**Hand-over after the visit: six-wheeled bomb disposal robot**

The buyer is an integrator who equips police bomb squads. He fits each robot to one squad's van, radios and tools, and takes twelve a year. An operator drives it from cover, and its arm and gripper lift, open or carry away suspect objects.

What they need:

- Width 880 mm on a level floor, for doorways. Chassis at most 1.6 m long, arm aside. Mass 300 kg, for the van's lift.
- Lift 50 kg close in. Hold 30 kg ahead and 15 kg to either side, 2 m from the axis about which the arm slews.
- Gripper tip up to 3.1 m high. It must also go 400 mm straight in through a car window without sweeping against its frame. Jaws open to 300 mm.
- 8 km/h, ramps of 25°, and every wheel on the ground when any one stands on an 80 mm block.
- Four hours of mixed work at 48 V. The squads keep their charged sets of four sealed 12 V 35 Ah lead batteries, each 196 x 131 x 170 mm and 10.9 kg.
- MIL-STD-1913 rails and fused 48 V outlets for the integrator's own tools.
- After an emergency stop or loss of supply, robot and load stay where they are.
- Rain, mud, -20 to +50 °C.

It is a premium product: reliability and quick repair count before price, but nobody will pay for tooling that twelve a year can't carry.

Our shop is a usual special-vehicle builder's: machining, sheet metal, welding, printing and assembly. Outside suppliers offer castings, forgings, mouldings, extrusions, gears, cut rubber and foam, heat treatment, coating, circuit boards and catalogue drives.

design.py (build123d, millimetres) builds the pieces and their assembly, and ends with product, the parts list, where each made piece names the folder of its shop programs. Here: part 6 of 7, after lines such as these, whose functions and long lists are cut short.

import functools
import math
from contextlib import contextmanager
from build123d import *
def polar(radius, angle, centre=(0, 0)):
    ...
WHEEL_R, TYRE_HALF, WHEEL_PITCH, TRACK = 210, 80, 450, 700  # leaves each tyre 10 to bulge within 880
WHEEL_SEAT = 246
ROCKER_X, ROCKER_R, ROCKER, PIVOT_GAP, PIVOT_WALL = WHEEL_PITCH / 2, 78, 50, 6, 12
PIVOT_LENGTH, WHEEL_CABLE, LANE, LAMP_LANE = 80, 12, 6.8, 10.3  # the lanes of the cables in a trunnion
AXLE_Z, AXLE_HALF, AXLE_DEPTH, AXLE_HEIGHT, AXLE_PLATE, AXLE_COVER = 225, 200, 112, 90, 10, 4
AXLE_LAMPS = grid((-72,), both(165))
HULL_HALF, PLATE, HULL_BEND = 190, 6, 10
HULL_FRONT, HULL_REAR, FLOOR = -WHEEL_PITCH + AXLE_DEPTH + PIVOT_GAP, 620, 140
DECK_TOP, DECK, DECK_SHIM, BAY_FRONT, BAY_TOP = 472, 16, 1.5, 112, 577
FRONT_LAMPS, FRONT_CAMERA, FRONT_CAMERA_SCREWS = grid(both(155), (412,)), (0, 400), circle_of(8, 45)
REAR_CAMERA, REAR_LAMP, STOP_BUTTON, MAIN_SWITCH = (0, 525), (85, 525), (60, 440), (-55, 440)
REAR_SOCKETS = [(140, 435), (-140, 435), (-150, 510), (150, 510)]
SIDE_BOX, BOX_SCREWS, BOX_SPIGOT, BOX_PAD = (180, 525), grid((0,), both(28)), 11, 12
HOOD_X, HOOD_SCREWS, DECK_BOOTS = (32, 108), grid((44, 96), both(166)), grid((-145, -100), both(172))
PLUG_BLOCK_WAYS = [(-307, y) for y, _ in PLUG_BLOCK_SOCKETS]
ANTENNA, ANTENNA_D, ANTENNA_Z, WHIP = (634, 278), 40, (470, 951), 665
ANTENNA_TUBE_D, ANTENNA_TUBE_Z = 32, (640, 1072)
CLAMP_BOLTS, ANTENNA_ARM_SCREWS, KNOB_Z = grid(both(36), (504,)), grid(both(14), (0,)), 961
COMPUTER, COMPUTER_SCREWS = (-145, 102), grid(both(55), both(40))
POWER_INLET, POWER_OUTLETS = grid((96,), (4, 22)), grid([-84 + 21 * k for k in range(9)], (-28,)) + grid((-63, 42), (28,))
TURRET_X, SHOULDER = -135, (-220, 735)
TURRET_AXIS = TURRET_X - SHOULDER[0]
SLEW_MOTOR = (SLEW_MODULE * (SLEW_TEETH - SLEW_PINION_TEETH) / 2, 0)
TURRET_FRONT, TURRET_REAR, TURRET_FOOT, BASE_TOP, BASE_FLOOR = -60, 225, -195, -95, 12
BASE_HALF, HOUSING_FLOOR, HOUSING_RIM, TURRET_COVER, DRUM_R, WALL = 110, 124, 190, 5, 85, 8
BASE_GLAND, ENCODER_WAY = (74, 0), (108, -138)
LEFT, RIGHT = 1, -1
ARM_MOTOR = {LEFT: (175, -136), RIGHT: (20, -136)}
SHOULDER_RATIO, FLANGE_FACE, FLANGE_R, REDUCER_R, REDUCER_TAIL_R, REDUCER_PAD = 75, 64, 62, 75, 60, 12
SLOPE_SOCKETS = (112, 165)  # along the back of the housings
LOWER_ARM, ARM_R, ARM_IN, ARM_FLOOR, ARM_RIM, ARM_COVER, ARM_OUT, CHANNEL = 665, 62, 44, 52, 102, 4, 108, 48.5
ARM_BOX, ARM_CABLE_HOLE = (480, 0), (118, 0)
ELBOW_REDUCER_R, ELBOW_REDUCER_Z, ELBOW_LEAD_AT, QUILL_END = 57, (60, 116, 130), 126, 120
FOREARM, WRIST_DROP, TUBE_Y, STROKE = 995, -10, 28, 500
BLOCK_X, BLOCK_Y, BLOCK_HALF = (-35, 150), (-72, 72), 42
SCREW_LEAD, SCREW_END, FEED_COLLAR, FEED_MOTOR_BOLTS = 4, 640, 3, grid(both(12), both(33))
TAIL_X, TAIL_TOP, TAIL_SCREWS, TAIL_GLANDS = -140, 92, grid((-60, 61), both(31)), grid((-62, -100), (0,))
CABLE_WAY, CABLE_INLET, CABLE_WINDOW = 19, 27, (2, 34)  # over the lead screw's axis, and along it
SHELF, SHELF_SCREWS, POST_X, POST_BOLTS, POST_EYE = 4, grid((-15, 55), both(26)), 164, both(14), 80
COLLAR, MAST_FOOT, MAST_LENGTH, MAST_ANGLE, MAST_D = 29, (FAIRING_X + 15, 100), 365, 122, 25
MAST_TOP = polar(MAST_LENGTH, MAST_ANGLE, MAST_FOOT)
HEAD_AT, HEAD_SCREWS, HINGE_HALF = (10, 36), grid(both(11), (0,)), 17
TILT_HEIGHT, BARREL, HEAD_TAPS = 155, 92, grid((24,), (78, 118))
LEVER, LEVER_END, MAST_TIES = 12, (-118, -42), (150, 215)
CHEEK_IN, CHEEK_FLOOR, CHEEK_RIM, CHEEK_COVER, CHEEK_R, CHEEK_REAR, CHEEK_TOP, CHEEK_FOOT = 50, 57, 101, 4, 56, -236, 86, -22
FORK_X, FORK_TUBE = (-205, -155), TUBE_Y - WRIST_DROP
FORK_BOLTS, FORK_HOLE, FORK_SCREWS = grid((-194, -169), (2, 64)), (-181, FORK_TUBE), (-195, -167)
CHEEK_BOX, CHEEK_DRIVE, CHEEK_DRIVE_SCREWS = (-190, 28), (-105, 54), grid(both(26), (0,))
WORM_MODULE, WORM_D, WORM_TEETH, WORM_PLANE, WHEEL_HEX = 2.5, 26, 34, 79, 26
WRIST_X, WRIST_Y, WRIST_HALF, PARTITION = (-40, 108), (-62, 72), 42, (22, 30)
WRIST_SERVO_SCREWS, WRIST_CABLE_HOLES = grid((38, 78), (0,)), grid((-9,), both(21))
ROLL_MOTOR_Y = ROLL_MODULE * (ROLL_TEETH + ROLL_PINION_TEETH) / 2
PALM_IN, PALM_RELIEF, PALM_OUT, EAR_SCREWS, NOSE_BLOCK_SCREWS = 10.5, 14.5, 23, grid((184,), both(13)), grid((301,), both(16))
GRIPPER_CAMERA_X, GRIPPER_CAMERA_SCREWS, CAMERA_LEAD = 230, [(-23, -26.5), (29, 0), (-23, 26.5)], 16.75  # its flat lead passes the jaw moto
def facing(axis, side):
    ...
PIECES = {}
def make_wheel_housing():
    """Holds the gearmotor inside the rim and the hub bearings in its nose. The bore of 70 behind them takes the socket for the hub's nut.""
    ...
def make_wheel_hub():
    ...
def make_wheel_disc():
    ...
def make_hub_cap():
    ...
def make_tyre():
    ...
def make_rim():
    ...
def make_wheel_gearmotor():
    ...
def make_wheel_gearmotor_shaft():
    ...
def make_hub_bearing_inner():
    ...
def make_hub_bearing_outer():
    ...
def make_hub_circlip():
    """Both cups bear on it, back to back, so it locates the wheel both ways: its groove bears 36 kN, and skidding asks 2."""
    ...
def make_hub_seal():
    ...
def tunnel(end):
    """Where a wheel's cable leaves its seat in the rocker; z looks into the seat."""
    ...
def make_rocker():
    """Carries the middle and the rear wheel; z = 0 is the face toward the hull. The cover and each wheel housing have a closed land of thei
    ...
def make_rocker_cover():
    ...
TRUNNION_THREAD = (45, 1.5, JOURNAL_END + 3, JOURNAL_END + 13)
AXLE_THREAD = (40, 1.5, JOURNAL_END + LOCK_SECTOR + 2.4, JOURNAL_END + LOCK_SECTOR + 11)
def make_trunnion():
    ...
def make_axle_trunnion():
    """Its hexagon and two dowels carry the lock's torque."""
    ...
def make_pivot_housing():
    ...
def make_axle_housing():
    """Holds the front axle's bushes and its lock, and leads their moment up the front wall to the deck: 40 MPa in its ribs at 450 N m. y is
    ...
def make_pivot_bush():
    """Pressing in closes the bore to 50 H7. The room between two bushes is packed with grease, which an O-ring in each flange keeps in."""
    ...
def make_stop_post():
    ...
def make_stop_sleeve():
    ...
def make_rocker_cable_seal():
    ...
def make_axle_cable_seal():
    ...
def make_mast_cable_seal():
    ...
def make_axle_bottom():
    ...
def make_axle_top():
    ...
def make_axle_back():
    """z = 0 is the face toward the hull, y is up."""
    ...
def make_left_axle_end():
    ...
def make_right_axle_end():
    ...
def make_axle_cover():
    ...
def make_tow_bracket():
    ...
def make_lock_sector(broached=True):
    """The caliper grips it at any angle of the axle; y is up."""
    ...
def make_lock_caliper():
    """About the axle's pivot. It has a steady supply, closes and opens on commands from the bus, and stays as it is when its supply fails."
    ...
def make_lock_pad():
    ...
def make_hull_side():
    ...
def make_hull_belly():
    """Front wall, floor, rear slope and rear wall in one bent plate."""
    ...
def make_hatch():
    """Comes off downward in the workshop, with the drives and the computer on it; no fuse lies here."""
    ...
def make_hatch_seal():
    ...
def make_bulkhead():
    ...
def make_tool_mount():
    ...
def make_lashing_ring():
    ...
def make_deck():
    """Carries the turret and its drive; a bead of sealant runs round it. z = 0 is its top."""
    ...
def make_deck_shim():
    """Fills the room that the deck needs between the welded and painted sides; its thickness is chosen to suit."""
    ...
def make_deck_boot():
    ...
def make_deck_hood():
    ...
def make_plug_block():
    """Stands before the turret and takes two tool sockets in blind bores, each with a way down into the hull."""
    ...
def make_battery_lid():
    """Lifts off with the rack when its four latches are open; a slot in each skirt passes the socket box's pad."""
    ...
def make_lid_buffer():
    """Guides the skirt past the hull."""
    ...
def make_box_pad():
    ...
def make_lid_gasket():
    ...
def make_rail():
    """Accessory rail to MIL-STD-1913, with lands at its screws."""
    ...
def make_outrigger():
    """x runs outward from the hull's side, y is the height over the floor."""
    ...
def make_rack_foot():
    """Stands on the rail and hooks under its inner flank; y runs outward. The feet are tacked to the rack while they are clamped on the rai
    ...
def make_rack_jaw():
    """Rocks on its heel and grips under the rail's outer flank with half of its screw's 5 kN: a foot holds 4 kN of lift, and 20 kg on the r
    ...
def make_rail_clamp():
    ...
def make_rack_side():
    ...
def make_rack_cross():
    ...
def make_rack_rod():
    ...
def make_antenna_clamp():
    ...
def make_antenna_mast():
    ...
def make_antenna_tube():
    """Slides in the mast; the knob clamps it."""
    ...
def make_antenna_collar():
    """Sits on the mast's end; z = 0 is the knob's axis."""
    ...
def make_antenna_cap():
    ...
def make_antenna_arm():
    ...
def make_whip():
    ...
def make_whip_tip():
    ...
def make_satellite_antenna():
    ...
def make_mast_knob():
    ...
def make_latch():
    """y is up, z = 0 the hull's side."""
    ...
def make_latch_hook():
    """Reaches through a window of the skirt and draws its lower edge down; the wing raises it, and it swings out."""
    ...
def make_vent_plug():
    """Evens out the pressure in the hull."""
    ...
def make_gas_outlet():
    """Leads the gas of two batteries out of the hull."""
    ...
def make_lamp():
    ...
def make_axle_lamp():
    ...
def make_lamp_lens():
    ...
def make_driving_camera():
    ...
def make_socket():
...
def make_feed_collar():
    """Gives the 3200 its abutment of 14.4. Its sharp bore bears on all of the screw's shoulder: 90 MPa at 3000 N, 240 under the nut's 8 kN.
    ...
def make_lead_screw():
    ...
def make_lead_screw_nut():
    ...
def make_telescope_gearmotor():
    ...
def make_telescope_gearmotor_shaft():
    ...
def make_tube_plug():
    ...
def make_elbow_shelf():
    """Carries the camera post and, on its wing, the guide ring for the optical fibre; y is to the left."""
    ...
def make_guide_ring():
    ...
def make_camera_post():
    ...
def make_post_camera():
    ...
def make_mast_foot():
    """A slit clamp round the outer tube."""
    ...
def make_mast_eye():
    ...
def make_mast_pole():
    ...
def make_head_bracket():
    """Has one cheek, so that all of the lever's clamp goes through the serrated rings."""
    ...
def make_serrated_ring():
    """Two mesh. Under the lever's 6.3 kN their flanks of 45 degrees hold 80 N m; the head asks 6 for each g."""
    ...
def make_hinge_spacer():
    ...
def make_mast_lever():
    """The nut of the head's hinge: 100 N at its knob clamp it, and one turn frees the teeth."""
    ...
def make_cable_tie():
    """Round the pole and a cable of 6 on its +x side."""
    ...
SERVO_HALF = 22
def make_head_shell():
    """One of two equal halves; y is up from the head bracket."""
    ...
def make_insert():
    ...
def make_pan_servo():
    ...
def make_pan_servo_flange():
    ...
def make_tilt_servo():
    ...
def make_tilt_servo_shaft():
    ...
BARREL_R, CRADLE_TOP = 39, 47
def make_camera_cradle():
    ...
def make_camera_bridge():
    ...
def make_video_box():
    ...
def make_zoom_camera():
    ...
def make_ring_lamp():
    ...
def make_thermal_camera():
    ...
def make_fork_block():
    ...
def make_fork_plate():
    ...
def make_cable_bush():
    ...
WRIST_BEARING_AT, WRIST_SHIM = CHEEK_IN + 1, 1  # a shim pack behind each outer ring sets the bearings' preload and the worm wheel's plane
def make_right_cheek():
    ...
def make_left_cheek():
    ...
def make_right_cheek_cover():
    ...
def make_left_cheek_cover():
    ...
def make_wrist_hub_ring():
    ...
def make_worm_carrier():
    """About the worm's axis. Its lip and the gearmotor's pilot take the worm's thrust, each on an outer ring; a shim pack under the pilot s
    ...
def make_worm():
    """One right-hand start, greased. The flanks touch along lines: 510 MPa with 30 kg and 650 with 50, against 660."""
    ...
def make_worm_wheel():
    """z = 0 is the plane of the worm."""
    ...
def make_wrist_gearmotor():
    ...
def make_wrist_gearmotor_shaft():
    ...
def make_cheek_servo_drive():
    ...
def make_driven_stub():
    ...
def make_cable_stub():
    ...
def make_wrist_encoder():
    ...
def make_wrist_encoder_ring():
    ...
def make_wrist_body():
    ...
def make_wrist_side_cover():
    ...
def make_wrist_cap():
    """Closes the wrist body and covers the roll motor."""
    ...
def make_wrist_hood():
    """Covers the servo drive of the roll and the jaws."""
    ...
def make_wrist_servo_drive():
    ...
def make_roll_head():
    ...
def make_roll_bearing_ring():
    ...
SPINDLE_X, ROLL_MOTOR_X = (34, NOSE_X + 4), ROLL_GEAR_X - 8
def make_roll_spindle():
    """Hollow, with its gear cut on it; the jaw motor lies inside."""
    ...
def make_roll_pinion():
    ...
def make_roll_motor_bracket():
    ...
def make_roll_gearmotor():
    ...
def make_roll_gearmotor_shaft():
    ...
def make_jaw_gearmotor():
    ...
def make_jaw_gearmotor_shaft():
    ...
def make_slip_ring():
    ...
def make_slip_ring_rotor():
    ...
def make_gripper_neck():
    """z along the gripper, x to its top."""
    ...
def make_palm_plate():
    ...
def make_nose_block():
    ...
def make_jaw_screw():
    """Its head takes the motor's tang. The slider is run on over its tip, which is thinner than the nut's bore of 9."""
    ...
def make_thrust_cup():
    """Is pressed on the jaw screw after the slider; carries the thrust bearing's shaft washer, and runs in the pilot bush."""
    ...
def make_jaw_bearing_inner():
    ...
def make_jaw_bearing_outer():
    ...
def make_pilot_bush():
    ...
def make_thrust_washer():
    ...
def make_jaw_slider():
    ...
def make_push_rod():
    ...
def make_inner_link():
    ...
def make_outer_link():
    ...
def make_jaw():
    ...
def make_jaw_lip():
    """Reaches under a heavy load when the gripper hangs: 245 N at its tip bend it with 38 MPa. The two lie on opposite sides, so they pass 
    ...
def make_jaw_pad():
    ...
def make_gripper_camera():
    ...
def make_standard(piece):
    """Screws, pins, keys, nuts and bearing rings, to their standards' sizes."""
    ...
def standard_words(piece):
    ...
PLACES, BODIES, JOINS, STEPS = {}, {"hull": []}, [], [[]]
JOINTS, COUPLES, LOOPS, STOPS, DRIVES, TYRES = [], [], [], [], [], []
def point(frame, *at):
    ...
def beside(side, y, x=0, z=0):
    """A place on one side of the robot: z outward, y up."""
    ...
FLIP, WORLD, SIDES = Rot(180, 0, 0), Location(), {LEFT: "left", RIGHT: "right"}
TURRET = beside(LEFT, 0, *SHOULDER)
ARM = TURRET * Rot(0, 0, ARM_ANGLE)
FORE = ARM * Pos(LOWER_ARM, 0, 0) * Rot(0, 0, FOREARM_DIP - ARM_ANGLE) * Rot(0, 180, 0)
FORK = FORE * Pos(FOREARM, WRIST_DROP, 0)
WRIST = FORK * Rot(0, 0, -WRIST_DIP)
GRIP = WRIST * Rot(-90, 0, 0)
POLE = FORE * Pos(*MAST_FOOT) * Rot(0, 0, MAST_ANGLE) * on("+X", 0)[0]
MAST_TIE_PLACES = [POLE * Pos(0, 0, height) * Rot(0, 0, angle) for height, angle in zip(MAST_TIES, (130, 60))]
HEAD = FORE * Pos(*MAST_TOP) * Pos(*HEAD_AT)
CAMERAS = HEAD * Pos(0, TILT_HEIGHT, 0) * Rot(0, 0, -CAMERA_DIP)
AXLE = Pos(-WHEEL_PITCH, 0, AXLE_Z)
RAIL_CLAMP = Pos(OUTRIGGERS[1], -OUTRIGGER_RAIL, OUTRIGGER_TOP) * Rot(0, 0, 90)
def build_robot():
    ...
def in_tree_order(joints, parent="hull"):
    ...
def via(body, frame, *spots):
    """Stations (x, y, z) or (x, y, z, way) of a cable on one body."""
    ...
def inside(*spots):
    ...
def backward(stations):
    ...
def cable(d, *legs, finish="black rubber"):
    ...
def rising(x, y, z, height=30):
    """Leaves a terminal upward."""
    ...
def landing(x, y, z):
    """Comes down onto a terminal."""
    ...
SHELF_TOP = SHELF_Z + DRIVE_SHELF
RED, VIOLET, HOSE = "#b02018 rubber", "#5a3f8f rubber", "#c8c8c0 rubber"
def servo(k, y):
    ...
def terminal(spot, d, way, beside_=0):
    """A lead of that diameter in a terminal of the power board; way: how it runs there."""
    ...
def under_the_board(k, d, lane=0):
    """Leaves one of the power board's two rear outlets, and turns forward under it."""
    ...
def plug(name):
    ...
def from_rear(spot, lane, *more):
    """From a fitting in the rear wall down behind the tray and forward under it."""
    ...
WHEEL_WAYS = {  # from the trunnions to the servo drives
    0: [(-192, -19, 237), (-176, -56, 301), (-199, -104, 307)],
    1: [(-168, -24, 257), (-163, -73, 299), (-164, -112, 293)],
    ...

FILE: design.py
def wire_chassis():
    to_servo = lambda k: inside(*WHEEL_WAYS[k]) + landing(*servo(k, -28))
    lamps = plug("lamps")
    lamp_lead = lambda k: rising(lamps[0] + 2 * k - 4, lamps[1], lamps[2], 90)
    video = lambda y: inside((COMPUTER[0] + y, COMPUTER[1] - 55, SHELF_TOP + 50, "-Y"))
    for k, (y, z) in enumerate(FRONT_LAMPS):
        cable(4, lamp_lead(k), inside((-90, 90, 350 + 8 * k), (-160, 70 * k - 6, 366), (-250, y * 0.8, z - 12), (HULL_FRONT + PLATE, y, z, "-X")))
    cable(4, lamp_lead(4), backward(from_rear(REAR_LAMP, 85, (60, 85, 304, "-X"))))
    cable(4, video(-35), inside((-182, 28, 240, "+Z"), (-205, 52, 330), (-250, 40, FRONT_CAMERA[1] - 2), (HULL_FRONT + 30, *FRONT_CAMERA, "-X"), (HULL_FRONT + PLATE, *FRONT_CAMERA, "-X")))
    cable(4, video(25), inside((-120, 29, 238, "+Z"), (-85, 50, 292)), backward(from_rear(REAR_CAMERA, 30, (0, 44, 312, "-X"))))
    for d, spot, y in ((6, REAR_SOCKETS[0], 38), (4, REAR_SOCKETS[3], 48)):
        cable(d, from_rear(spot, 100 + y, (20, 110 + y, 296, "-X"), (-38, 110 + y, 250)), inside((COMPUTER[0] + 70, COMPUTER[1] + y, SHELF_TOP + 50, "-X")))
    cable(4, video(12), inside((-133, 29, 238, "+Z"), (-105, 48, 304)), backward(from_rear(REAR_SOCKETS[1], -120, (200, -60, 314), (20, 30, 324, "-X"), (-60, 48, 322))))
    for side in (-1, 1):
        start = terminal(POWER_OUTLETS[10], 5, "+X", 2 * side)
        _, y, z = start[0][1]
        cable(5, start, inside((106, y, z, "+X"), (130, y + 24 * side, z + 4, facing("Y", side)), (131, 128 * side, 424), (152, 162 * side, 470), (SIDE_BOX[0] - 3, 166 * side, SIDE_BOX[1] - 18),
                               (SIDE_BOX[0], side * (HULL_HALF + BOX_PAD - BOX_SPIGOT), SIDE_BOX[1], facing("Y", side))))
        x, y, z = SIDE_BOX[0], side * (HULL_HALF + BOX_PAD + 15), SIDE_BOX[1]
        cable(2, inside((x + 11, y, z + 23, "+Z"), (x + 30, y, z + 38), (x + 63, y, z - 8, "-Z"), (x + 40, y, z - 44, "-X"), (x + 14, y, z - 23, "+Z")), finish=RED)  # the caps' lanyard
    cable(2, via("hull", RAIL_CLAMP, (-20, 0, 32, "+Z"), (-34, 0, 50), (-56, 0, 34, "-Z"), (-42, 0, 12, "+X")), finish=RED)  # the locking pin's lanyard
    boot = DECK_BOOTS[2]
    cable(6, inside((SIDE_BOX[0] - 20, -HULL_HALF - BOX_PAD - 14, SIDE_BOX[1], "-X"), (95, -214, 515), (20, -192, 500), (boot[0] + 12.5, boot[1], DECK_TOP + 40, "-X")))
    x, y = ANTENNA
    mast = lambda *spots: via("antenna", Pos(x, y, ANTENNA_TUBE_Z[1]), *spots)
    cable(5, inside((HULL_REAR + 24, *REAR_SOCKETS[0], "+X"), (680, 185, 450), (670, 240, 520), (x - 2, y - 45, 620), (x - 24, y - 16, 700), (x - 24, y, 780, "+Z"), (x - 24, y, 880, "+Z"), (x - 34, y + 4, KNOB_Z)),
          mast((-28, 36, -42), (0, 90, -40), (0, 112, 6, "+Z")))
    cable(5, inside((HULL_REAR + 24, REAR_SOCKETS[0][0] + 6, REAR_SOCKETS[0][1], "+X"), (678, 195, 418), (x + 6, y - 28, 418), (x, y, ANTENNA_Z[0], "+Z"), (x, y, ANTENNA_Z[0] + 30, "+Z")), mast((0, 0, 3, "+Z")))
    for side, word in SIDES.items():
        body, place = word + " rocker", beside(side, HULL_HALF + PIVOT_GAP, ROCKER_X, WHEEL_R)
        for end, k in zip((-1, 1), (5, 6) if side == LEFT else (7, 8)):
            lane = -LANE * end * side
            cable(WHEEL_CABLE, via(body, place * tunnel(end), (0, 0, 7, "-Z"), (0, 0, -33, "-Z")),
                  via(body, place, (end * 118, lane / 6, 21.3, facing("X", -end)), (end * 36.5, lane, 43, facing("X", -end)), (0, lane, 6.5, "-Z"), (0, lane, -TRUNNION_THREAD[3] - 2, "-Z")),
                  to_servo(k))
        k = 0 if side == LEFT else 1
        through = lambda y, z: [(x, y, z, "+X") for x in (AXLE_DEPTH - 40, AXLE_DEPTH + AXLE_THREAD[3] + 2)]
        cable(WHEEL_CABLE, via("front axle", AXLE, (0, -side * (WHEEL_SEAT - 41), WHEEL_R - AXLE_Z, facing("Y", side)), (6, -side * 72, -6, facing("Y", side)), *through(-side * LANE, 0)), to_servo(k))
        cable(4, via("front axle", AXLE, (AXLE_LAMPS[0][0], side * AXLE_LAMPS[0][1], AXLE_HEIGHT - 6, "-Z"), (-35, -side * 110, 45), *through(0, side * LAMP_LANE)),
              inside((-200, 16, 250 + 12 * side), (-150, 50, 300 - 5 * k), (-50, 76, 300 - 5 * k)), landing(lamps[0] + 2 * k, lamps[1], lamps[2]))
    motor = TURRET_X + SLEW_MOTOR[0]
    cable(6, rising(*servo(4, -28), 0), inside((motor + 12, -108, 308), (motor, -30, 312, "+Y")))
    cable(4, rising(*servo(4, -42), 0), inside((-110, -120, 350), (TURRET_X - 50, -24, DECK_TOP - 48), (TURRET_X - 55, 0, DECK_TOP - 8, "+Z"), (TURRET_X - 37, 0, DECK_TOP + 9, "+X")))
    for lane, (x, y) in zip((-3, 3), PLUG_BLOCK_WAYS):
        cable(5, under_the_board(10, 5, lane), inside((0, -48 + lane, 368), (-110, -52 + lane, 380), (-180, 2 * y, 428), (x + 24, y, DECK_TOP - 44, "-X"), (x, y, DECK_TOP - 20, "+Z"), (x, y, DECK_TOP + 18, "+Z"), (x - 1.5, y, DECK_TOP + 30)))


def up_the_turret(angle):
    """Hangs free under the cable tube, where it has room to twist, and rises through it."""
    x, z = polar(11, angle, (TURRET_AXIS, 0))
    return via("turret", TURRET, (x, TURRET_FOOT - 84, z, "+Y"), (x, TURRET_FOOT + BASE_FLOOR, z, "+Y"))

def wire_arm():
    turret, arm, fore = functools.partial(via, "turret", TURRET), functools.partial(via, "lower arm", ARM), functools.partial(via, "forearm", FORE)
    for side, k in ((LEFT, 2), (RIGHT, 3)):
        x, y = ARM_MOTOR[side]
        twist = lambda lane: inside((TURRET_X - 25 + lane, -75, 320 + lane), (TURRET_X - 18 + lane / 2, -22 - side * 8, 385))
        cable(7, rising(*servo(k, -28), 0), twist(0), up_the_turret(-side * 50), turret((TURRET_AXIS + side * 8, -150, -side * 26), (x - side * 32, y, -side * 58, facing("X", side))))
    cable(4, rising(*servo(2, -42), 0), inside((TURRET_X - 39, -75, 306), (TURRET_X - 25, -30, 385)), up_the_turret(120),
          turret((96, -148, 40), (*ENCODER_WAY, 90, "+Z"), (*ENCODER_WAY, HOUSING_FLOOR, "+Z"), (92, -128, 141), (52, -98, 142), (*polar(REDUCER_TAIL_R, -67.5), 142)))
    for k, along in enumerate(SLOPE_SOCKETS):
        x, y, z = point(housing_slope(along), 0, 0, -6)
        way = (ENCODER_WAY[0] + 3.8 * (2 * k - 1), ENCODER_WAY[1] + 1.5)
        cable(3, via("turret", TURRET * housing_slope(along), (0, 0, -6, "-Z")), turret((x - 6, y - 7, z + 16), (x - 18, y - 26, -131), (132, -110, -132), (*way, -HOUSING_FLOOR, "+Z"), (*way, -90, "+Z"),
                                                                                     (86, -128, -30), (BASE_GLAND[0], BASE_TOP - 8, BASE_GLAND[1] - 2, "+Y")))
        cable(2, via("turret", TURRET * housing_slope(along), (0, 14, 20, "+Y"), (0, 28, 28), (0, 36, 14, "-Z"), (0, 20, 0, "-Z")), finish=RED)  # the cap's lanyard
    x, z = BASE_GLAND
    cable(4, inside((COMPUTER[0] - 5, COMPUTER[1] - 55, SHELF_TOP + 50, "-Y"), (-148, 34, 260), (-132, 20, 380)), up_the_turret(0),
          turret((x + 8, -140, z), (x + 2, BASE_TOP - 8, z, "+Y")), finish=VIOLET)
    cable(9, under_the_board(9, 9), inside((-100, 58, 342), (-146, 12, 395)), up_the_turret(180),
          turret((x, BASE_TOP - 8, z, "+Y"), (x, BASE_TOP + 30, z, "+Y"), (30, -36, -8), (-28, -22, -16), (-44, 30, -22)),
          arm((66, 50, -24), (112, 10, -16), (*ARM_CABLE_HOLE, ARM_IN - 26, "+Z"), (*ARM_CABLE_HOLE, ARM_FLOOR + 2, "+Z"), (ARM_CABLE_HOLE[0] + 40, 0, 86, "+X"), (ARM_BOX[0] - 45, 0, 66, "+X"), (*ARM_BOX, ARM_RIM + ARM_COVER - BOX_SPIGOT, "+Z")))
    sockets, out = ARM_BOX[0] + 42, ARM_RIM + ARM_COVER + 15
    cable(5, arm((sockets, 11, out, "+X"), (LOWER_ARM - 66, 0, ELBOW_LEAD_AT, "+X"), (LOWER_ARM - 44, 0, ELBOW_LEAD_AT, "+X")))
    near, far = (x for x, _ in TAIL_GLANDS)
    gland = lambda x, way, z=0: [(x, TAIL_TOP + 26, z, way), (x, TAIL_TOP - 8, z, way)][::-1 if way == "+Y" else 1]
    cable(8, arm((sockets, -11, out, "+X"), (590, -48, out + 4), (660, -82, out)), fore((-88, 30, -112), (far - 4, 115, -70), (far - 2, 146, -28), *gland(far, "-Y"), (far, TUBE_Y + 30, 0, "-Y")))
    coil = lambda body, turns: via(body, FORE * TUBE_AXIS, *[(*polar(18, 90 * k), 655 + 3.5 * k) for k in turns])
    way, inlet, fork = TUBE_Y + CABLE_WAY, TUBE_Y + CABLE_INLET, functools.partial(via, "telescope", FORK)
    harness = fore((BLOCK_X[0] - 42, inlet, 0, "+X"), (CABLE_WINDOW[0], inlet, 0, "+X"), (CABLE_WINDOW[1], way, 0, "+X"), (SCREW_END, way, 0, "+X"))
    wrist = functools.partial(via, "wrist", WRIST)
    hole = lambda x, y, z, way: (FORK_HOLE[0] + x, FORK_HOLE[1] + y, z, way)
    plugged = lambda end, y, way: (CHEEK_DRIVE[0] + 32 * end, CHEEK_DRIVE[1] + y, -CHEEK_FLOOR - 16, way)
    cable(6, harness, coil("forearm", range(1, 18)), coil("telescope", range(18, 37)),
          fork((FORK_HOLE[0] - 16, FORK_TUBE + 4, 10), hole(0, -3, -24, "-Z"), hole(0, -3, -CHEEK_FLOOR, "-Z"), (-160, 38, -77), plugged(-1, -12, "+X")))
    (x, left), (_, right) = WRIST_CABLE_HOLES
    cable(6, fork(plugged(1, -10, "+X"), (-46, 22, -88)), wrist((-20, 0, -96), (0, 0, -WORM_PLANE + 2, "+Z"), (0, 0, -40, "+Z"), (-4, 18, -22), (x, 42, left - 2), (x, 62, left, "+Y"), (x, WRIST_Y[1] - 3, left, "+Y"), (20, WRIST_Y[1] + 15, -16, "+X")))
    spigot = CHEEK_RIM + CHEEK_COVER - BOX_SPIGOT
    cable(4, fork(plugged(-1, 4, "-X"), (-165, 48, -74), hole(2.7, 3, -CHEEK_FLOOR - 1, "+Z"), hole(2.7, 3, WORM_PLANE - 14, "+Z")))
    cable(4, fork((*CHEEK_BOX, -spigot, "+Z"), hole(-2.7, 3, -CHEEK_FLOOR - 2, "+Z"), hole(-2.7, 3, -24, "+Z"), hole(-2, -3.5, 24, "+Z"), hole(-2, -3.5, CHEEK_FLOOR + 1, "+Z"), (*CHEEK_BOX, spigot, "+Z")))
    cable(4, fork(plugged(-1, 12, "-X"), (-175, 60, -72), (CHEEK_BOX[0] + 2, CHEEK_BOX[1] + 14, -78), (*CHEEK_BOX, -spigot, "-Z")))
    cable(3, fork((-31, 0, -WRIST_BEARING_AT - 20, "-X"), (-48, 24, -70), (-54, 50, -71), plugged(1, 10, "-X")))
    cable(4, wrist((20, WRIST_Y[1] + 12, 16, "-X"), (x + 2.2, WRIST_Y[1] - 2, right, "-Y"), (x + 2.2, 62, right, "-Y"), (-20, 48, 23), (-38, ROLL_MOTOR_Y, 16)))
    cable(4, wrist((20, WRIST_Y[1] + 16, 21, "-X"), (x - 2.2, WRIST_Y[1], right, "-Y"), (x - 2.2, 58, right, "-Y"), (-18, 22, 20), (-20, 4, 6), (0, 0, 0, "+X")))
    roll = functools.partial(via, "gripper", WRIST)
    cable(3, roll((SPINDLE_X[0] + 12, -2, 0, "+X"), (SPINDLE_X[1] - 93, -2, 0, "+X")))
    cable(1.2, roll((SPINDLE_X[0] + 12, 2, 0, "+X"), (56, 2, 0, "+X"), (60, 6, 0, "+Y"), (60, CAMERA_LEAD - 4, 0, "+Y"), (64, CAMERA_LEAD, 0, "+X"), (GRIPPER_CAMERA_X - 9, CAMERA_LEAD, 0, "+X"), (GRIPPER_CAMERA_X - 4, PALM_OUT, 0, "+Y")))
    post = (POST_X - 8 + 26, BLOCK_Y[1] + SHELF + POST_EYE, -50)
    cable(4, fore((near, TUBE_Y + 19, -9, "+Y"), *gland(near, "+Y", -3), (near + 30, 134, -22), (40, 96, -44), (95, 112, -50), (post[0] - 52, post[1], post[2], "+X")))
    lower, upper = (via("forearm", place, (MAST_D / 2 + 3.1, 0, 0, "+Z")) for place in MAST_TIE_PLACES)
    top = functools.partial(via, "forearm", FORE * Pos(*MAST_TOP))
    cable(6, fore((near, TUBE_Y + 19, 9, "+Y"), *gland(near, "+Y", 2), (near + 35, 138, 14), (60, 88, 30, "+X"), (200, 84, 30, "+X"), (290, 118, 44), (285, 185, 40)), lower, via("forearm", POLE, (0, 18, sum(MAST_TIES) / 2)), upper,
          top((-20, -120, -8), (-78, -102, -12), (-92, -55, -6), (-60, 0, -2), (-42, 30, 0), (-22, HEAD_AT[1] + 3, 0, "+X"), (HEAD_AT[0] - 17.5, HEAD_AT[1] + 3, 0, "+X")))
    cameras = functools.partial(via, "cameras", CAMERAS)
    for side, rear in ((1, -122), (-1, -112)):
        cable(6, cameras((-112, CRADLE_TOP + 18, side * 13, "-X"), (-160, CRADLE_TOP + 14, side * 32), (-178, 26, side * 66), (rear - 24, 2, side * (BARREL - 4)), (rear, 0, side * BARREL, "+X")))
        cable(4, cameras((0, 0, side * SERVO_HALF), (0, 0, side * (BARREL - BARREL_R))))  # through the tilt shaft
    cable(5, cameras((-72, CRADLE_TOP + 22, 0, "-X"), (-150, CRADLE_TOP + 30, -8), (-188, 30, -50), (-150, -20, -BARREL + 4), (-105, -22, -BARREL, "+X")))
    cable(5, via("camera head", HEAD, (0, 60, 0), (0, TILT_HEIGHT - SERVO_HALF, 0)))


if __name__ == "__main__":
    build_robot()
    assembly = Compound(children=[
        PLACES["Hull belly"][0] * make_hull_belly(),  # Hull belly-1
        *[place * make_hull_side() for place in PLACES["Hull side"]],  # Hull side
        PLACES["Bulkhead"][0] * make_bulkhead(),  # Bulkhead-1
        *[place * make_tray_ledge() for place in PLACES["Tray ledge"]],  # Tray ledge
        *[place * make_tool_mount() for place in PLACES["Tool mount"]],  # Tool mount
        *[place * make_stop_post() for place in PLACES["Stop post"]],  # Stop post
        *[place * make_stop_sleeve() for place in PLACES["Stop sleeve"]],  # Stop sleeve
        *[place * make_vent_plug() for place in PLACES["Vent plug"]],  # Vent plug
        *[place * make_gas_outlet() for place in PLACES["Gas outlet"]],  # Gas outlet
        *[place * make_lashing_ring() for place in PLACES["Lashing ring"]],  # Lashing ring
        *[place * make_standard("Button screw M5x8") for place in PLACES["Button screw M5x8"]],  # Button screw M5x8
        *[place * make_lamp() for place in PLACES["Lamp"]],  # Lamp
        *[place * make_driving_camera() for place in PLACES["Driving camera"]],  # Driving camera
        PLACES["Main switch"][0] * make_main_switch(),  # Main switch-1
        PLACES["Stop button"][0] * make_stop_button(),  # Stop button-1
        PLACES["Stop mushroom"][0] * make_stop_mushroom(),  # Stop mushroom-1
        *[place * make_socket() for place in PLACES["Socket"]],  # Socket
        *[place * make_tow_bracket() for place in PLACES["Tow bracket"]],  # Tow bracket
        *[place * make_standard("Cap screw M8x25") for place in PLACES["Cap screw M8x25"]],  # Cap screw M8x25
        *[place * make_standard("Pin 12x32") for place in PLACES["Pin 12x32"]],  # Pin 12x32
        *[place * make_standard("Nut M8") for place in PLACES["Nut M8"]],  # Nut M8
        *[place * make_outrigger() for place in PLACES["Outrigger"]],  # Outrigger
        *[place * make_standard("Cap screw M8x20") for place in PLACES["Cap screw M8x20"]],  # Cap screw M8x20
        *[place * make_rail() for place in PLACES["Rail"]],  # Rail
        *[place * make_standard("Sunk screw M4x16") for place in PLACES["Sunk screw M4x16"]],  # Sunk screw M4x16
        PLACES["Rail clamp"][0] * make_rail_clamp(),  # Rail clamp-1
        *[place * make_pivot_housing() for place in PLACES["Pivot housing"]],  # Pivot housing
        *[place * make_pivot_bush() for place in PLACES["Pivot bush"]],  # Pivot bush
        *[place * make_standard("Pivot seal") for place in PLACES["Pivot seal"]],  # Pivot seal
        *[place * make_standard("Button screw M8x20") for place in PLACES["Button screw M8x20"]],  # Button screw M8x20
        *[place * make_rocker() for place in PLACES["Rocker"]],  # Rocker
        *[place * make_trunnion() for place in PLACES["Trunnion"]],  # Trunnion
        *[place * make_rocker_cable_seal() for place in PLACES["Rocker cable seal"]],  # Rocker cable seal
        *[place * make_wheel_housing() for place in PLACES["Wheel housing"]],  # Wheel housing
        *[place * make_hub_circlip() for place in PLACES["Hub circlip"]],  # Hub circlip
        *[place * make_hub_bearing_inner() for place in PLACES["Hub bearing inner"]],  # Hub bearing inner
        *[place * make_hub_bearing_outer() for place in PLACES["Hub bearing outer"]],  # Hub bearing outer
        *[place * make_hub_seal() for place in PLACES["Hub seal"]],  # Hub seal
        *[place * make_wheel_hub() for place in PLACES["Wheel hub"]],  # Wheel hub
        *[place * make_standard("Shim pack 40x50x2.5") for place in PLACES["Shim pack 40x50x2.5"]],  # Shim pack 40x50x2.5
        *[place * make_standard("Locknut KM8") for place in PLACES["Locknut KM8"]],  # Locknut KM8
        *[place * make_wheel_gearmotor() for place in PLACES["Wheel gearmotor"]],  # Wheel gearmotor
        *[place * make_wheel_gearmotor_shaft() for place in PLACES["Wheel gearmotor shaft"]],  # Wheel gearmotor shaft
        *[place * make_standard("Cap screw M6x25") for place in PLACES["Cap screw M6x25"]],  # Cap screw M6x25
        *[place * make_rocker_cover() for place in PLACES["Rocker cover"]],  # Rocker cover
        *[place * make_standard("Button screw M4x10") for place in PLACES["Button screw M4x10"]],  # Button screw M4x10
        *[place * make_standard("Button screw M6x10") for place in PLACES["Button screw M6x10"]],  # Button screw M6x10
        *[place * make_standard("Locknut KM9") for place in PLACES["Locknut KM9"]],  # Locknut KM9
        PLACES["Axle housing"][0] * make_axle_housing(),  # Axle housing-1
        *[place * make_standard("Button screw M6x16") for place in PLACES["Button screw M6x16"]],  # Button screw M6x16
        PLACES["Axle back"][0] * make_axle_back(),  # Axle back-1
        PLACES["Axle trunnion"][0] * make_axle_trunnion(),  # Axle trunnion-1
        PLACES["Axle cable seal"][0] * make_axle_cable_seal(),  # Axle cable seal-1
        *[place * make_standard("Pin 12x22") for place in PLACES["Pin 12x22"]],  # Pin 12x22
        PLACES["Axle top"][0] * make_axle_top(),  # Axle top-1
        PLACES["Axle bottom"][0] * make_axle_bottom(),  # Axle bottom-1
        PLACES["Left axle end"][0] * make_left_axle_end(),  # Left axle end-1
        *[place * make_standard("Cap screw M6x60") for place in PLACES["Cap screw M6x60"]],  # Cap screw M6x60
        PLACES["Right axle end"][0] * make_right_axle_end(),  # Right axle end-1
        *[place * make_standard("Cap screw M8x16") for place in PLACES["Cap screw M8x16"]],  # Cap screw M8x16
        *[place * make_axle_lamp() for place in PLACES["Axle lamp"]],  # Axle lamp
        *[place * make_lamp_lens() for place in PLACES["Lamp lens"]],  # Lamp lens
        PLACES["Axle cover"][0] * make_axle_cover(),  # Axle cover-1
        *[place * make_standard("Button screw M4x12") for place in PLACES["Button screw M4x12"]],  # Button screw M4x12
        PLACES["Lock sector"][0] * make_lock_sector(),  # Lock sector-1
        PLACES["Lock caliper"][0] * make_lock_caliper(),  # Lock caliper-1
        PLACES["Lock pad"][0] * make_lock_pad(),  # Lock pad-1
        *[place * make_standard("Cap screw M10x30") for place in PLACES["Cap screw M10x30"]],  # Cap screw M10x30
        PLACES["Deck"][0] * make_deck(),  # Deck-1
        PLACES["Turret encoder"][0] * make_turret_encoder(),  # Turret encoder-1
        PLACES["Turret encoder ring"][0] * make_turret_encoder_ring(),  # Turret encoder ring-1
        *[place * make_standard("Cap screw M4x12") for place in PLACES["Cap screw M4x12"]],  # Cap screw M4x12
        *[place * make_standard("Pin 8x20") for place in PLACES["Pin 8x20"]],  # Pin 8x20
        PLACES["Pedestal"][0] * make_pedestal(),  # Pedestal-1
        PLACES["Slewing outer ring"][0] * make_slewing_outer_ring(),  # Slewing outer ring-1
        PLACES["Slewing inner ring"][0] * make_slewing_inner_ring(),  # Slewing inner ring-1
        *[place * make_standard("Cap screw M10x70") for place in PLACES["Cap screw M10x70"]],  # Cap screw M10x70
        PLACES["Turret gearmotor"][0] * make_turret_gearmotor(),  # Turret gearmotor-1
        PLACES["Turret gearmotor shaft"][0] * make_turret_gearmotor_shaft(),  # Turret gearmotor shaft-1
        PLACES["Turret pinion"][0] * make_turret_pinion(),  # Turret pinion-1
        *[place * make_standard("Cap screw M6x20") for place in PLACES["Cap screw M6x20"]],  # Cap screw M6x20
        PLACES["Plug block"][0] * make_plug_block(),  # Plug block-1
        *[place * make_standard("Cap screw M6x50") for place in PLACES["Cap screw M6x50"]],  # Cap screw M6x50
        *[place * make_power_board_spacer() for place in PLACES["Power board spacer"]],  # Power board spacer
        PLACES["Power board"][0] * make_power_board(),  # Power board-1
        *[place * make_standard("Cap screw M3x6") for place in PLACES["Cap screw M3x6"]],  # Cap screw M3x6
        *[place * make_deck_shim() for place in PLACES["Deck shim"]],  # Deck shim
        *[place * make_deck_boot() for place in PLACES["Deck boot"]],  # Deck boot
        PLACES["Deck hood"][0] * make_deck_hood(),  # Deck hood-1
        *[place * make_standard("Cap screw M4x16") for place in PLACES["Cap screw M4x16"]],  # Cap screw M4x16
        PLACES["Hatch"][0] * make_hatch(),  # Hatch-1
        PLACES["Hatch seal"][0] * make_hatch_seal(),  # Hatch seal-1
        *[place * make_rubber_mount() for place in PLACES["Rubber mount"]],  # Rubber mount
        PLACES["Drive shelf"][0] * make_drive_shelf(),  # Drive shelf-1
        *[place * make_servo_drive() for place in PLACES["Servo drive"]],  # Servo drive
        PLACES["Computer"][0] * make_computer(),  # Computer-1
        PLACES["Converter"][0] * make_converter(),  # Converter-1
        PLACES["Contactor"][0] * make_contactor(),  # Contactor-1
        PLACES["Inclinometer"][0] * make_inclinometer(),  # Inclinometer-1
        *[place * make_standard("Cap screw M4x8") for place in PLACES["Cap screw M4x8"]],  # Cap screw M4x8
        *[place * make_board_spacer() for place in PLACES["Board spacer"]],  # Board spacer
        PLACES["Control board"][0] * make_control_board(),  # Control board-1
        *[place * make_standard("Cap screw M6x10") for place in PLACES["Cap screw M6x10"]],  # Cap screw M6x10
        *[place * make_standard("Sunk screw M5x12") for place in PLACES["Sunk screw M5x12"]],  # Sunk screw M5x12
        PLACES["Battery tray"][0] * make_battery_tray(),  # Battery tray-1
        PLACES["Battery frame"][0] * make_battery_frame(),  # Battery frame-1
        *[place * make_standard("Tie rod") for place in PLACES["Tie rod"]],  # Tie rod
        *[place * make_standard("Jam nut") for place in PLACES["Jam nut"]],  # Jam nut
        *[place * make_standard("Nut M6") for place in PLACES["Nut M6"]],  # Nut M6
        PLACES["Battery collar"][0] * make_battery_collar(),  # Battery collar-1
        *[place * make_battery() for place in PLACES["Battery"]],  # Battery
        PLACES["Battery clamp"][0] * make_battery_clamp(),  # Battery clamp-1
        PLACES["Main fuse"][0] * make_main_fuse(),  # Main fuse-1
        PLACES["Battery pad"][0] * make_battery_pad(),  # Battery pad-1
        *[place * make_standard("Cap screw M6x12") for place in PLACES["Cap screw M6x12"]],  # Cap screw M6x12
        *[place * make_box_pad() for place in PLACES["Box pad"]],  # Box pad
        *[place * make_socket_box() for place in PLACES["Socket box"]],  # Socket box
        *[place * make_standard("Button screw M4x20") for place in PLACES["Button screw M4x20"]],  # Button screw M4x20
        PLACES["Lid gasket"][0] * make_lid_gasket(),  # Lid gasket-1
        PLACES["Battery lid"][0] * make_battery_lid(),  # Battery lid-1
        *[place * make_standard("Sunk screw M4x20") for place in PLACES["Sunk screw M4x20"]],  # Sunk screw M4x20
        *[place * make_standard("Nut M4") for place in PLACES["Nut M4"]],  # Nut M4
        *[place * make_lid_buffer() for place in PLACES["Lid buffer"]],  # Lid buffer
        *[place * make_latch() for place in PLACES["Latch"]],  # Latch
        *[place * make_latch_hook() for place in PLACES["Latch hook"]],  # Latch hook
        PLACES["Turret base"][0] * make_turret_base(),  # Turret base-1
        PLACES["Cable tube"][0] * make_cable_tube(),  # Cable tube-1
        *[place * make_standard("Button screw M5x16") for place in PLACES["Button screw M5x16"]],  # Button screw M5x16
        *[place * make_standard("Cap screw M8x30") for place in PLACES["Cap screw M8x30"]],  # Cap screw M8x30
        PLACES["Turret base cover"][0] * make_turret_base_cover(),  # Turret base cover-1
        *[place * make_standard("Gland") for place in PLACES["Gland"]],  # Gland
        *[place * make_standard("Gland nut") for place in PLACES["Gland nut"]],  # Gland nut
        PLACES["Left turret housing"][0] * make_left_turret_housing(),  # Left turret housing-1
        PLACES["Shoulder reducer"][0] * make_shoulder_reducer(),  # Shoulder reducer-1
        PLACES["Shoulder reducer input"][0] * make_shoulder_reducer_input(),  # Shoulder reducer input-1
        PLACES["Shoulder reducer output"][0] * make_shoulder_reducer_output(),  # Shoulder reducer output-1
        *[place * make_standard("Cap screw M10x25") for place in PLACES["Cap screw M10x25"]],  # Cap screw M10x25
        *[place * make_motor_plate() for place in PLACES["Motor plate"]],  # Motor plate
        *[place * make_arm_gearmotor() for place in PLACES["Arm gearmotor"]],  # Arm gearmotor
        *[place * make_arm_gearmotor_shaft() for place in PLACES["Arm gearmotor shaft"]],  # Arm gearmotor shaft
        *[place * make_standard("Cap screw M5x16") for place in PLACES["Cap screw M5x16"]],  # Cap screw M5x16
        *[place * make_standard("Cap screw M5x20") for place in PLACES["Cap screw M5x20"]],  # Cap screw M5x20
        *[place * make_reducer_gear() for place in PLACES["Reducer gear"]],  # Reducer gear
        *[place * make_clutch_hub() for place in PLACES["Clutch hub"]],  # Clutch hub
        *[place * make_clutch_lining() for place in PLACES["Clutch lining"]],  # Clutch lining
        *[place * make_clutch_pinion() for place in PLACES["Clutch pinion"]],  # Clutch pinion
        *[place * make_idler_post() for place in PLACES["Idler post"]],  # Idler post
        *[place * make_idler_gear() for place in PLACES["Idler gear"]],  # Idler gear
        *[place * make_standard("Idler bearing inner") for place in PLACES["Idler bearing inner"]],  # Idler bearing inner
        *[place * make_standard("Idler bearing outer") for place in PLACES["Idler bearing outer"]],  # Idler bearing outer
        *[place * make_wide_washer() for place in PLACES["Wide washer"]],  # Wide washer
        *[place * make_standard("Cap screw M8x50") for place in PLACES["Cap screw M8x50"]],  # Cap screw M8x50
        *[place * make_clutch_plate() for place in PLACES["Clutch plate"]],  # Clutch plate
        *[place * make_disc_spring() for place in PLACES["Disc spring"]],  # Disc spring
        *[place * make_standard("Locknut KM5") for place in PLACES["Locknut KM5"]],  # Locknut KM5
        PLACES["Left turret cover"][0] * make_left_turret_cover(),  # Left turret cover-1
        PLACES["Left arm member"][0] * make_left_arm_member(),  # Left arm member-1
        PLACES["Elbow reducer"][0] * make_elbow_reducer(),  # Elbow reducer-1
        PLACES["Elbow reducer input"][0] * make_elbow_reducer_input(),  # Elbow reducer input-1
        PLACES["Elbow reducer output"][0] * make_elbow_reducer_output(),  # Elbow reducer output-1
        *[place * make_hard_washer() for place in PLACES["Hard washer"]],  # Hard washer
        PLACES["Grommet"][0] * make_grommet(),  # Grommet-1
        PLACES["Arm web"][0] * make_arm_web(),  # Arm web-1
        *[place * make_standard("Cap screw M6x30") for place in PLACES["Cap screw M6x30"]],  # Cap screw M6x30
        PLACES["Elbow block"][0] * make_elbow_block(),  # Elbow block-1
        PLACES["Elbow shaft"][0] * make_elbow_shaft(),  # Elbow shaft-1
        PLACES["Elbow drive bearing inner"][0] * make_standard("Elbow drive bearing inner"),  # Elbow drive bearing inner-1
        PLACES["Elbow drive bearing outer"][0] * make_standard("Elbow drive bearing outer"),  # Elbow drive bearing outer-1
        PLACES["Shim 45x55x2.5"][0] * make_standard("Shim 45x55x2.5"),  # Shim 45x55x2.5-1
        PLACES["Elbow key"][0] * make_elbow_key(),  # Elbow key-1
        PLACES["Shim 40x50x2.5"][0] * make_standard("Shim 40x50x2.5"),  # Shim 40x50x2.5-1
        PLACES["Elbow bearing inner"][0] * make_standard("Elbow bearing inner"),  # Elbow bearing inner-1
        PLACES["Elbow bearing outer"][0] * make_standard("Elbow bearing outer"),  # Elbow bearing outer-1
        PLACES["Cable guide"][0] * make_cable_guide(),  # Cable guide-1
        PLACES["Lead screw"][0] * make_lead_screw(),  # Lead screw-1
        PLACES["Feed collar"][0] * make_feed_collar(),  # Feed collar-1
        PLACES["Feed bearing inner"][0] * make_standard("Feed bearing inner"),  # Feed bearing inner-1
        PLACES["Feed bearing outer"][0] * make_standard("Feed bearing outer"),  # Feed bearing outer-1
        PLACES["Feed nut"][0] * make_standard("Feed nut"),  # Feed nut-1
        PLACES["Telescope gearmotor"][0] * make_telescope_gearmotor(),  # Telescope gearmotor-1
        PLACES["Telescope gearmotor shaft"][0] * make_telescope_gearmotor_shaft(),  # Telescope gearmotor shaft-1
        PLACES["Tail cover"][0] * make_tail_cover(),  # Tail cover-1
        PLACES["Outer tube"][0] * make_outer_tube(),  # Outer tube-1
        PLACES["Fairing"][0] * make_fairing(),  # Fairing-1
        PLACES["Mast foot"][0] * make_mast_foot(),  # Mast foot-1
        PLACES["Inner tube"][0] * make_inner_tube(),  # Inner tube-1
        PLACES["Nut carrier"][0] * make_nut_carrier(),  # Nut carrier-1
        PLACES["Tail guide"][0] * make_tail_guide(),  # Tail guide-1
        PLACES["Lead screw nut"][0] * make_lead_screw_nut(),  # Lead screw nut-1
        *[place * make_standard("Sunk screw M5x16") for place in PLACES["Sunk screw M5x16"]],  # Sunk screw M5x16
        PLACES["Front guide"][0] * make_front_guide(),  # Front guide-1
        PLACES["Guide key"][0] * make_guide_key(),  # Guide key-1
        PLACES["Wiper"][0] * make_wiper(),  # Wiper-1
        PLACES["Tube collar"][0] * make_tube_collar(),  # Tube collar-1
        *[place * make_standard("Set screw M6x6") for place in PLACES["Set screw M6x6"]],  # Set screw M6x6
        PLACES["Mast pole"][0] * make_mast_pole(),  # Mast pole-1
        *[place * make_mast_eye() for place in PLACES["Mast eye"]],  # Mast eye
        PLACES["Cap screw M10x35"][0] * make_standard("Cap screw M10x35"),  # Cap screw M10x35-1
        *[place * make_serrated_ring() for place in PLACES["Serrated ring"]],  # Serrated ring
        *[place * make_head_shell() for place in PLACES["Head shell"]],  # Head shell
        *[place * make_insert() for place in PLACES["Insert"]],  # Insert
        PLACES["Pan servo"][0] * make_pan_servo(),  # Pan servo-1
        PLACES["Pan servo flange"][0] * make_pan_servo_flange(),  # Pan servo flange-1
        PLACES["Tilt servo"][0] * make_tilt_servo(),  # Tilt servo-1
        PLACES["Tilt servo shaft"][0] * make_tilt_servo_shaft(),  # Tilt servo shaft-1
        *[place * make_standard("Cap screw M4x25") for place in PLACES["Cap screw M4x25"]],  # Cap screw M4x25
        PLACES["Head bracket"][0] * make_head_bracket(),  # Head bracket-1
        *[place * make_standard("Cap screw M4x20") for place in PLACES["Cap screw M4x20"]],  # Cap screw M4x20
        *[place * make_camera_cradle() for place in PLACES["Camera cradle"]],  # Camera cradle
        *[place * make_standard("Set screw M5x8") for place in PLACES["Set screw M5x8"]],  # Set screw M5x8
        PLACES["Thermal camera"][0] * make_thermal_camera(),  # Thermal camera-1
        *[place * make_standard("Set screw M6x8") for place in PLACES["Set screw M6x8"]],  # Set screw M6x8
        PLACES["Zoom camera"][0] * make_zoom_camera(),  # Zoom camera-1
        PLACES["Ring lamp"][0] * make_ring_lamp(),  # Ring lamp-1
        PLACES["Camera bridge"][0] * make_camera_bridge(),  # Camera bridge-1
        PLACES["Video box"][0] * make_video_box(),  # Video box-1
        *[place * make_standard("Button screw M4x8") for place in PLACES["Button screw M4x8"]],  # Button screw M4x8
        *[place * make_mast_knob() for place in PLACES["Mast knob"]],  # Mast knob
        PLACES["Cap screw M10x50"][0] * make_standard("Cap screw M10x50"),  # Cap screw M10x50-1
        PLACES["Hinge spacer"][0] * make_hinge_spacer(),  # Hinge spacer-1
        PLACES["Mast lever"][0] * make_mast_lever(),  # Mast lever-1
        *[place * make_cable_tie() for place in PLACES["Cable tie"]],  # Cable tie
        PLACES["Tube plug"][0] * make_tube_plug(),  # Tube plug-1
        PLACES["Fork block"][0] * make_fork_block(),  # Fork block-1
        *[place * make_standard("Cap screw M6x16") for place in PLACES["Cap screw M6x16"]],  # Cap screw M6x16
        PLACES["Fork plate"][0] * make_fork_plate(),  # Fork plate-1
        PLACES["Wrist body"][0] * make_wrist_body(),  # Wrist body-1
        PLACES["Driven stub"][0] * make_driven_stub(),  # Driven stub-1
        *[place * make_standard("Sunk screw M6x16") for place in PLACES["Sunk screw M6x16"]],  # Sunk screw M6x16
        *[place * make_wrist_side_cover() for place in PLACES["Wrist side cover"]],  # Wrist side cover
        PLACES["Cable stub"][0] * make_cable_stub(),  # Cable stub-1
        PLACES["Roll head"][0] * make_roll_head(),  # Roll head-1
        PLACES["Roll bearing inner"][0] * make_standard("Roll bearing inner"),  # Roll bearing inner-1
        PLACES["Roll bearing outer"][0] * make_standard("Roll bearing outer"),  # Roll bearing outer-1
        PLACES["Roll bearing ring"][0] * make_roll_bearing_ring(),  # Roll bearing ring-1
        PLACES["Roll spindle"][0] * make_roll_spindle(),  # Roll spindle-1
        PLACES["Roll motor bracket"][0] * make_roll_motor_bracket(),  # Roll motor bracket-1
        PLACES["Roll gearmotor"][0] * make_roll_gearmotor(),  # Roll gearmotor-1
        PLACES["Roll gearmotor shaft"][0] * make_roll_gearmotor_shaft(),  # Roll gearmotor shaft-1
        PLACES["Roll pinion"][0] * make_roll_pinion(),  # Roll pinion-1
        *[place * make_standard("Cap screw M4x30") for place in PLACES["Cap screw M4x30"]],  # Cap screw M4x30
        PLACES["Slip ring"][0] * make_slip_ring(),  # Slip ring-1

        PLACES["Slip ring rotor"][0] * make_slip_ring_rotor(),  # Slip ring rotor-1
        *[place * make_standard("Cap screw M3x10") for place in PLACES["Cap screw M3x10"]],  # Cap screw M3x10
        PLACES["Wrist cap"][0] * make_wrist_cap(),  # Wrist cap-1
        PLACES["Wrist servo drive"][0] * make_wrist_servo_drive(),  # Wrist servo drive-1
        *[place * make_standard("Cap screw M3x25") for place in PLACES["Cap screw M3x25"]],  # Cap screw M3x25
        PLACES["Wrist hood"][0] * make_wrist_hood(),  # Wrist hood-1
        PLACES["Gripper neck"][0] * make_gripper_neck(),  # Gripper neck-1
        PLACES["Jaw gearmotor"][0] * make_jaw_gearmotor(),  # Jaw gearmotor-1
        PLACES["Jaw gearmotor shaft"][0] * make_jaw_gearmotor_shaft(),  # Jaw gearmotor shaft-1
        *[place * make_standard("Cap screw M3x12") for place in PLACES["Cap screw M3x12"]],  # Cap screw M3x12
        PLACES["Thrust washer"][0] * make_thrust_washer(),  # Thrust washer-1
        *[place * make_palm_plate() for place in PLACES["Palm plate"]],  # Palm plate
        *[place * make_standard("Pin 8x45") for place in PLACES["Pin 8x45"]],  # Pin 8x45
        PLACES["Jaw screw"][0] * make_jaw_screw(),  # Jaw screw-1
        PLACES["Jaw slider"][0] * make_jaw_slider(),  # Jaw slider-1
        *[place * make_standard("Pin 6x28") for place in PLACES["Pin 6x28"]],  # Pin 6x28
        PLACES["Thrust cup"][0] * make_thrust_cup(),  # Thrust cup-1
        PLACES["Nose block"][0] * make_nose_block(),  # Nose block-1
        PLACES["Pilot bush"][0] * make_pilot_bush(),  # Pilot bush-1
        PLACES["Jaw bearing inner"][0] * make_jaw_bearing_inner(),  # Jaw bearing inner-1
        PLACES["Jaw bearing outer"][0] * make_jaw_bearing_outer(),  # Jaw bearing outer-1
        *[place * make_push_rod() for place in PLACES["Push rod"]],  # Push rod
        *[place * make_jaw() for place in PLACES["Jaw"]],  # Jaw
        *[place * make_jaw_pad() for place in PLACES["Jaw pad"]],  # Jaw pad
        *[place * make_inner_link() for place in PLACES["Inner link"]],  # Inner link
        *[place * make_outer_link() for place in PLACES["Outer link"]],  # Outer link
        PLACES["Gripper camera"][0] * make_gripper_camera(),  # Gripper camera-1
        *[place * make_jaw_lip() for place in PLACES["Jaw lip"]],  # Jaw lip
        *[place * make_standard("Cap screw M8x35") for place in PLACES["Cap screw M8x35"]],  # Cap screw M8x35
        PLACES["Right cheek"][0] * make_right_cheek(),  # Right cheek-1
        *[place * make_standard("Shim pack 45x55x1") for place in PLACES["Shim pack 45x55x1"]],  # Shim pack 45x55x1
        *[place * make_standard("Wrist bearing inner") for place in PLACES["Wrist bearing inner"]],  # Wrist bearing inner
        *[place * make_standard("Wrist bearing outer") for place in PLACES["Wrist bearing outer"]],  # Wrist bearing outer
        *[place * make_standard("Sunk screw M8x20") for place in PLACES["Sunk screw M8x20"]],  # Sunk screw M8x20
        *[place * make_cable_bush() for place in PLACES["Cable bush"]],  # Cable bush
        PLACES["Worm carrier"][0] * make_worm_carrier(),  # Worm carrier-1
        *[place * make_standard("Worm bearing inner") for place in PLACES["Worm bearing inner"]],  # Worm bearing inner
        *[place * make_standard("Worm bearing outer") for place in PLACES["Worm bearing outer"]],  # Worm bearing outer
        PLACES["Worm"][0] * make_worm(),  # Worm-1
        PLACES["Shim pack 25x35x1"][0] * make_standard("Shim pack 25x35x1"),  # Shim pack 25x35x1-1
        PLACES["Wrist gearmotor"][0] * make_wrist_gearmotor(),  # Wrist gearmotor-1
        PLACES["Wrist gearmotor shaft"][0] * make_wrist_gearmotor_shaft(),  # Wrist gearmotor shaft-1
        PLACES["Worm wheel"][0] * make_worm_wheel(),  # Worm wheel-1
        PLACES["Right cheek cover"][0] * make_right_cheek_cover(),  # Right cheek cover-1
        PLACES["Left cheek"][0] * make_left_cheek(),  # Left cheek-1
        PLACES["Wrist encoder"][0] * make_wrist_encoder(),  # Wrist encoder-1
        PLACES["Wrist encoder ring"][0] * make_wrist_encoder_ring(),  # Wrist encoder ring-1
        PLACES["Cheek servo drive"][0] * make_cheek_servo_drive(),  # Cheek servo drive-1
        PLACES["Left cheek cover"][0] * make_left_cheek_cover(),  # Left cheek cover-1
        PLACES["Wrist hub ring"][0] * make_wrist_hub_ring(),  # Wrist hub ring-1
        PLACES["Right arm member"][0] * make_right_arm_member(),  # Right arm member-1
        PLACES["Quill"][0] * make_quill(),  # Quill-1
        *[place * make_standard("Key 5x5x16") for place in PLACES["Key 5x5x16"]],  # Key 5x5x16
        *[place * make_sprocket() for place in PLACES["Sprocket"]],  # Sprocket
        PLACES["Drum plate"][0] * make_drum_plate(),  # Drum plate-1
        PLACES["Right turret housing"][0] * make_right_turret_housing(),  # Right turret housing-1
        PLACES["Drum stub"][0] * make_drum_stub(),  # Drum stub-1
        *[place * make_standard("Jackshaft bearing inner") for place in PLACES["Jackshaft bearing inner"]],  # Jackshaft bearing inner
        *[place * make_standard("Jackshaft bearing outer") for place in PLACES["Jackshaft bearing outer"]],  # Jackshaft bearing outer
        PLACES["Jackshaft"][0] * make_jackshaft(),  # Jackshaft-1
        PLACES["Shim 20x28x2"][0] * make_standard("Shim 20x28x2"),  # Shim 20x28x2-1
        PLACES["Key 6x6x14"][0] * make_standard("Key 6x6x14"),  # Key 6x6x14-1
        PLACES["Drum bearing inner"][0] * make_standard("Drum bearing inner"),  # Drum bearing inner-1
        PLACES["Drum bearing outer"][0] * make_standard("Drum bearing outer"),  # Drum bearing outer-1
        PLACES["Right turret cover"][0] * make_right_turret_cover(),  # Right turret cover-1
        PLACES["Button screw M6x6"][0] * make_standard("Button screw M6x6"),  # Button screw M6x6-1
        PLACES["Chain"][0] * make_chain(),  # Chain-1
        PLACES["Chain shoe"][0] * make_chain_shoe(),  # Chain shoe-1
        PLACES["Left arm cover"][0] * make_left_arm_cover(),  # Left arm cover-1
        PLACES["Right arm cover"][0] * make_right_arm_cover(),  # Right arm cover-1
        *[place * make_standard("Button screw M5x12") for place in PLACES["Button screw M5x12"]],  # Button screw M5x12
        PLACES["Left elbow cap"][0] * make_left_elbow_cap(),  # Left elbow cap-1
        *[place * make_standard("Sunk screw M4x12") for place in PLACES["Sunk screw M4x12"]],  # Sunk screw M4x12
        PLACES["Right elbow cap"][0] * make_right_elbow_cap(),  # Right elbow cap-1
        PLACES["Quill bearing inner"][0] * make_standard("Quill bearing inner"),  # Quill bearing inner-1
        PLACES["Quill bearing outer"][0] * make_standard("Quill bearing outer"),  # Quill bearing outer-1
        PLACES["Elbow shelf"][0] * make_elbow_shelf(),  # Elbow shelf-1
        PLACES["Guide ring"][0] * make_guide_ring(),  # Guide ring-1
        PLACES["Camera post"][0] * make_camera_post(),  # Camera post-1
        PLACES["Post camera"][0] * make_post_camera(),  # Post camera-1
        *[place * make_rack_side() for place in PLACES["Rack side"]],  # Rack side
        *[place * make_rack_cross() for place in PLACES["Rack cross"]],  # Rack cross
        PLACES["Rack rod"][0] * make_rack_rod(),  # Rack rod-1
        *[place * make_rack_foot() for place in PLACES["Rack foot"]],  # Rack foot
        *[place * make_rack_jaw() for place in PLACES["Rack jaw"]],  # Rack jaw
        PLACES["Antenna clamp"][0] * make_antenna_clamp(),  # Antenna clamp-1
        PLACES["Antenna mast"][0] * make_antenna_mast(),  # Antenna mast-1
        PLACES["Mast cable seal"][0] * make_mast_cable_seal(),  # Mast cable seal-1
        PLACES["Antenna collar"][0] * make_antenna_collar(),  # Antenna collar-1
        PLACES["Antenna tube"][0] * make_antenna_tube(),  # Antenna tube-1
        PLACES["Antenna cap"][0] * make_antenna_cap(),  # Antenna cap-1
        PLACES["Antenna arm"][0] * make_antenna_arm(),  # Antenna arm-1
        PLACES["Whip"][0] * make_whip(),  # Whip-1
        PLACES["Whip tip"][0] * make_whip_tip(),  # Whip tip-1
        PLACES["Satellite antenna"][0] * make_satellite_antenna(),  # Satellite antenna-1
        *[place * make_rim() for place in PLACES["Rim"]],  # Rim
        *[place * make_tyre() for place in PLACES["Tyre"]],  # Tyre
        *[place * make_wheel_disc() for place in PLACES["Wheel disc"]],  # Wheel disc
        *[place * make_hub_cap() for place in PLACES["Hub cap"]],  # Hub cap
    ])

    product = {
        "name": "Six-wheeled bomb disposal robot",
        "yearly": 12,
        "pieces": {piece: PIECES.get(piece) or standard_words(piece) for piece in PLACES},
        "bodies": BODIES,
        "joins": JOINS,
        "joints": in_tree_order(JOINTS),
        "stops": STOPS,
        "loops": LOOPS,
        "couples": COUPLES,
        "drives": DRIVES,
        "rolls": {"along": [-1, 0, 0], "wheels": TYRES},
        # Load chart on level ground, with the axle locked, within 2200 of the turret's axis: 50 kg close in, 30 kg forward, 15 kg sideways; behind, where the hull stands on the
        # rockers' pivots, 15 kg within 1400. The controller works the tipping moment out from the encoders, the shoulder's current and the inclinometer, and stops the arm where
        # the restoring moment is 1.3 times as much, so the chart shrinks on a slope, and where the elbow would pass 950 N m. With a load out, it holds the wheels to 0.2 m/s.
        "tools": [{"on": "Palm plate-1", "at": point(GRIP, 500, 0, 0), "payload_kg": 30}],
        "order": STEPS[0],
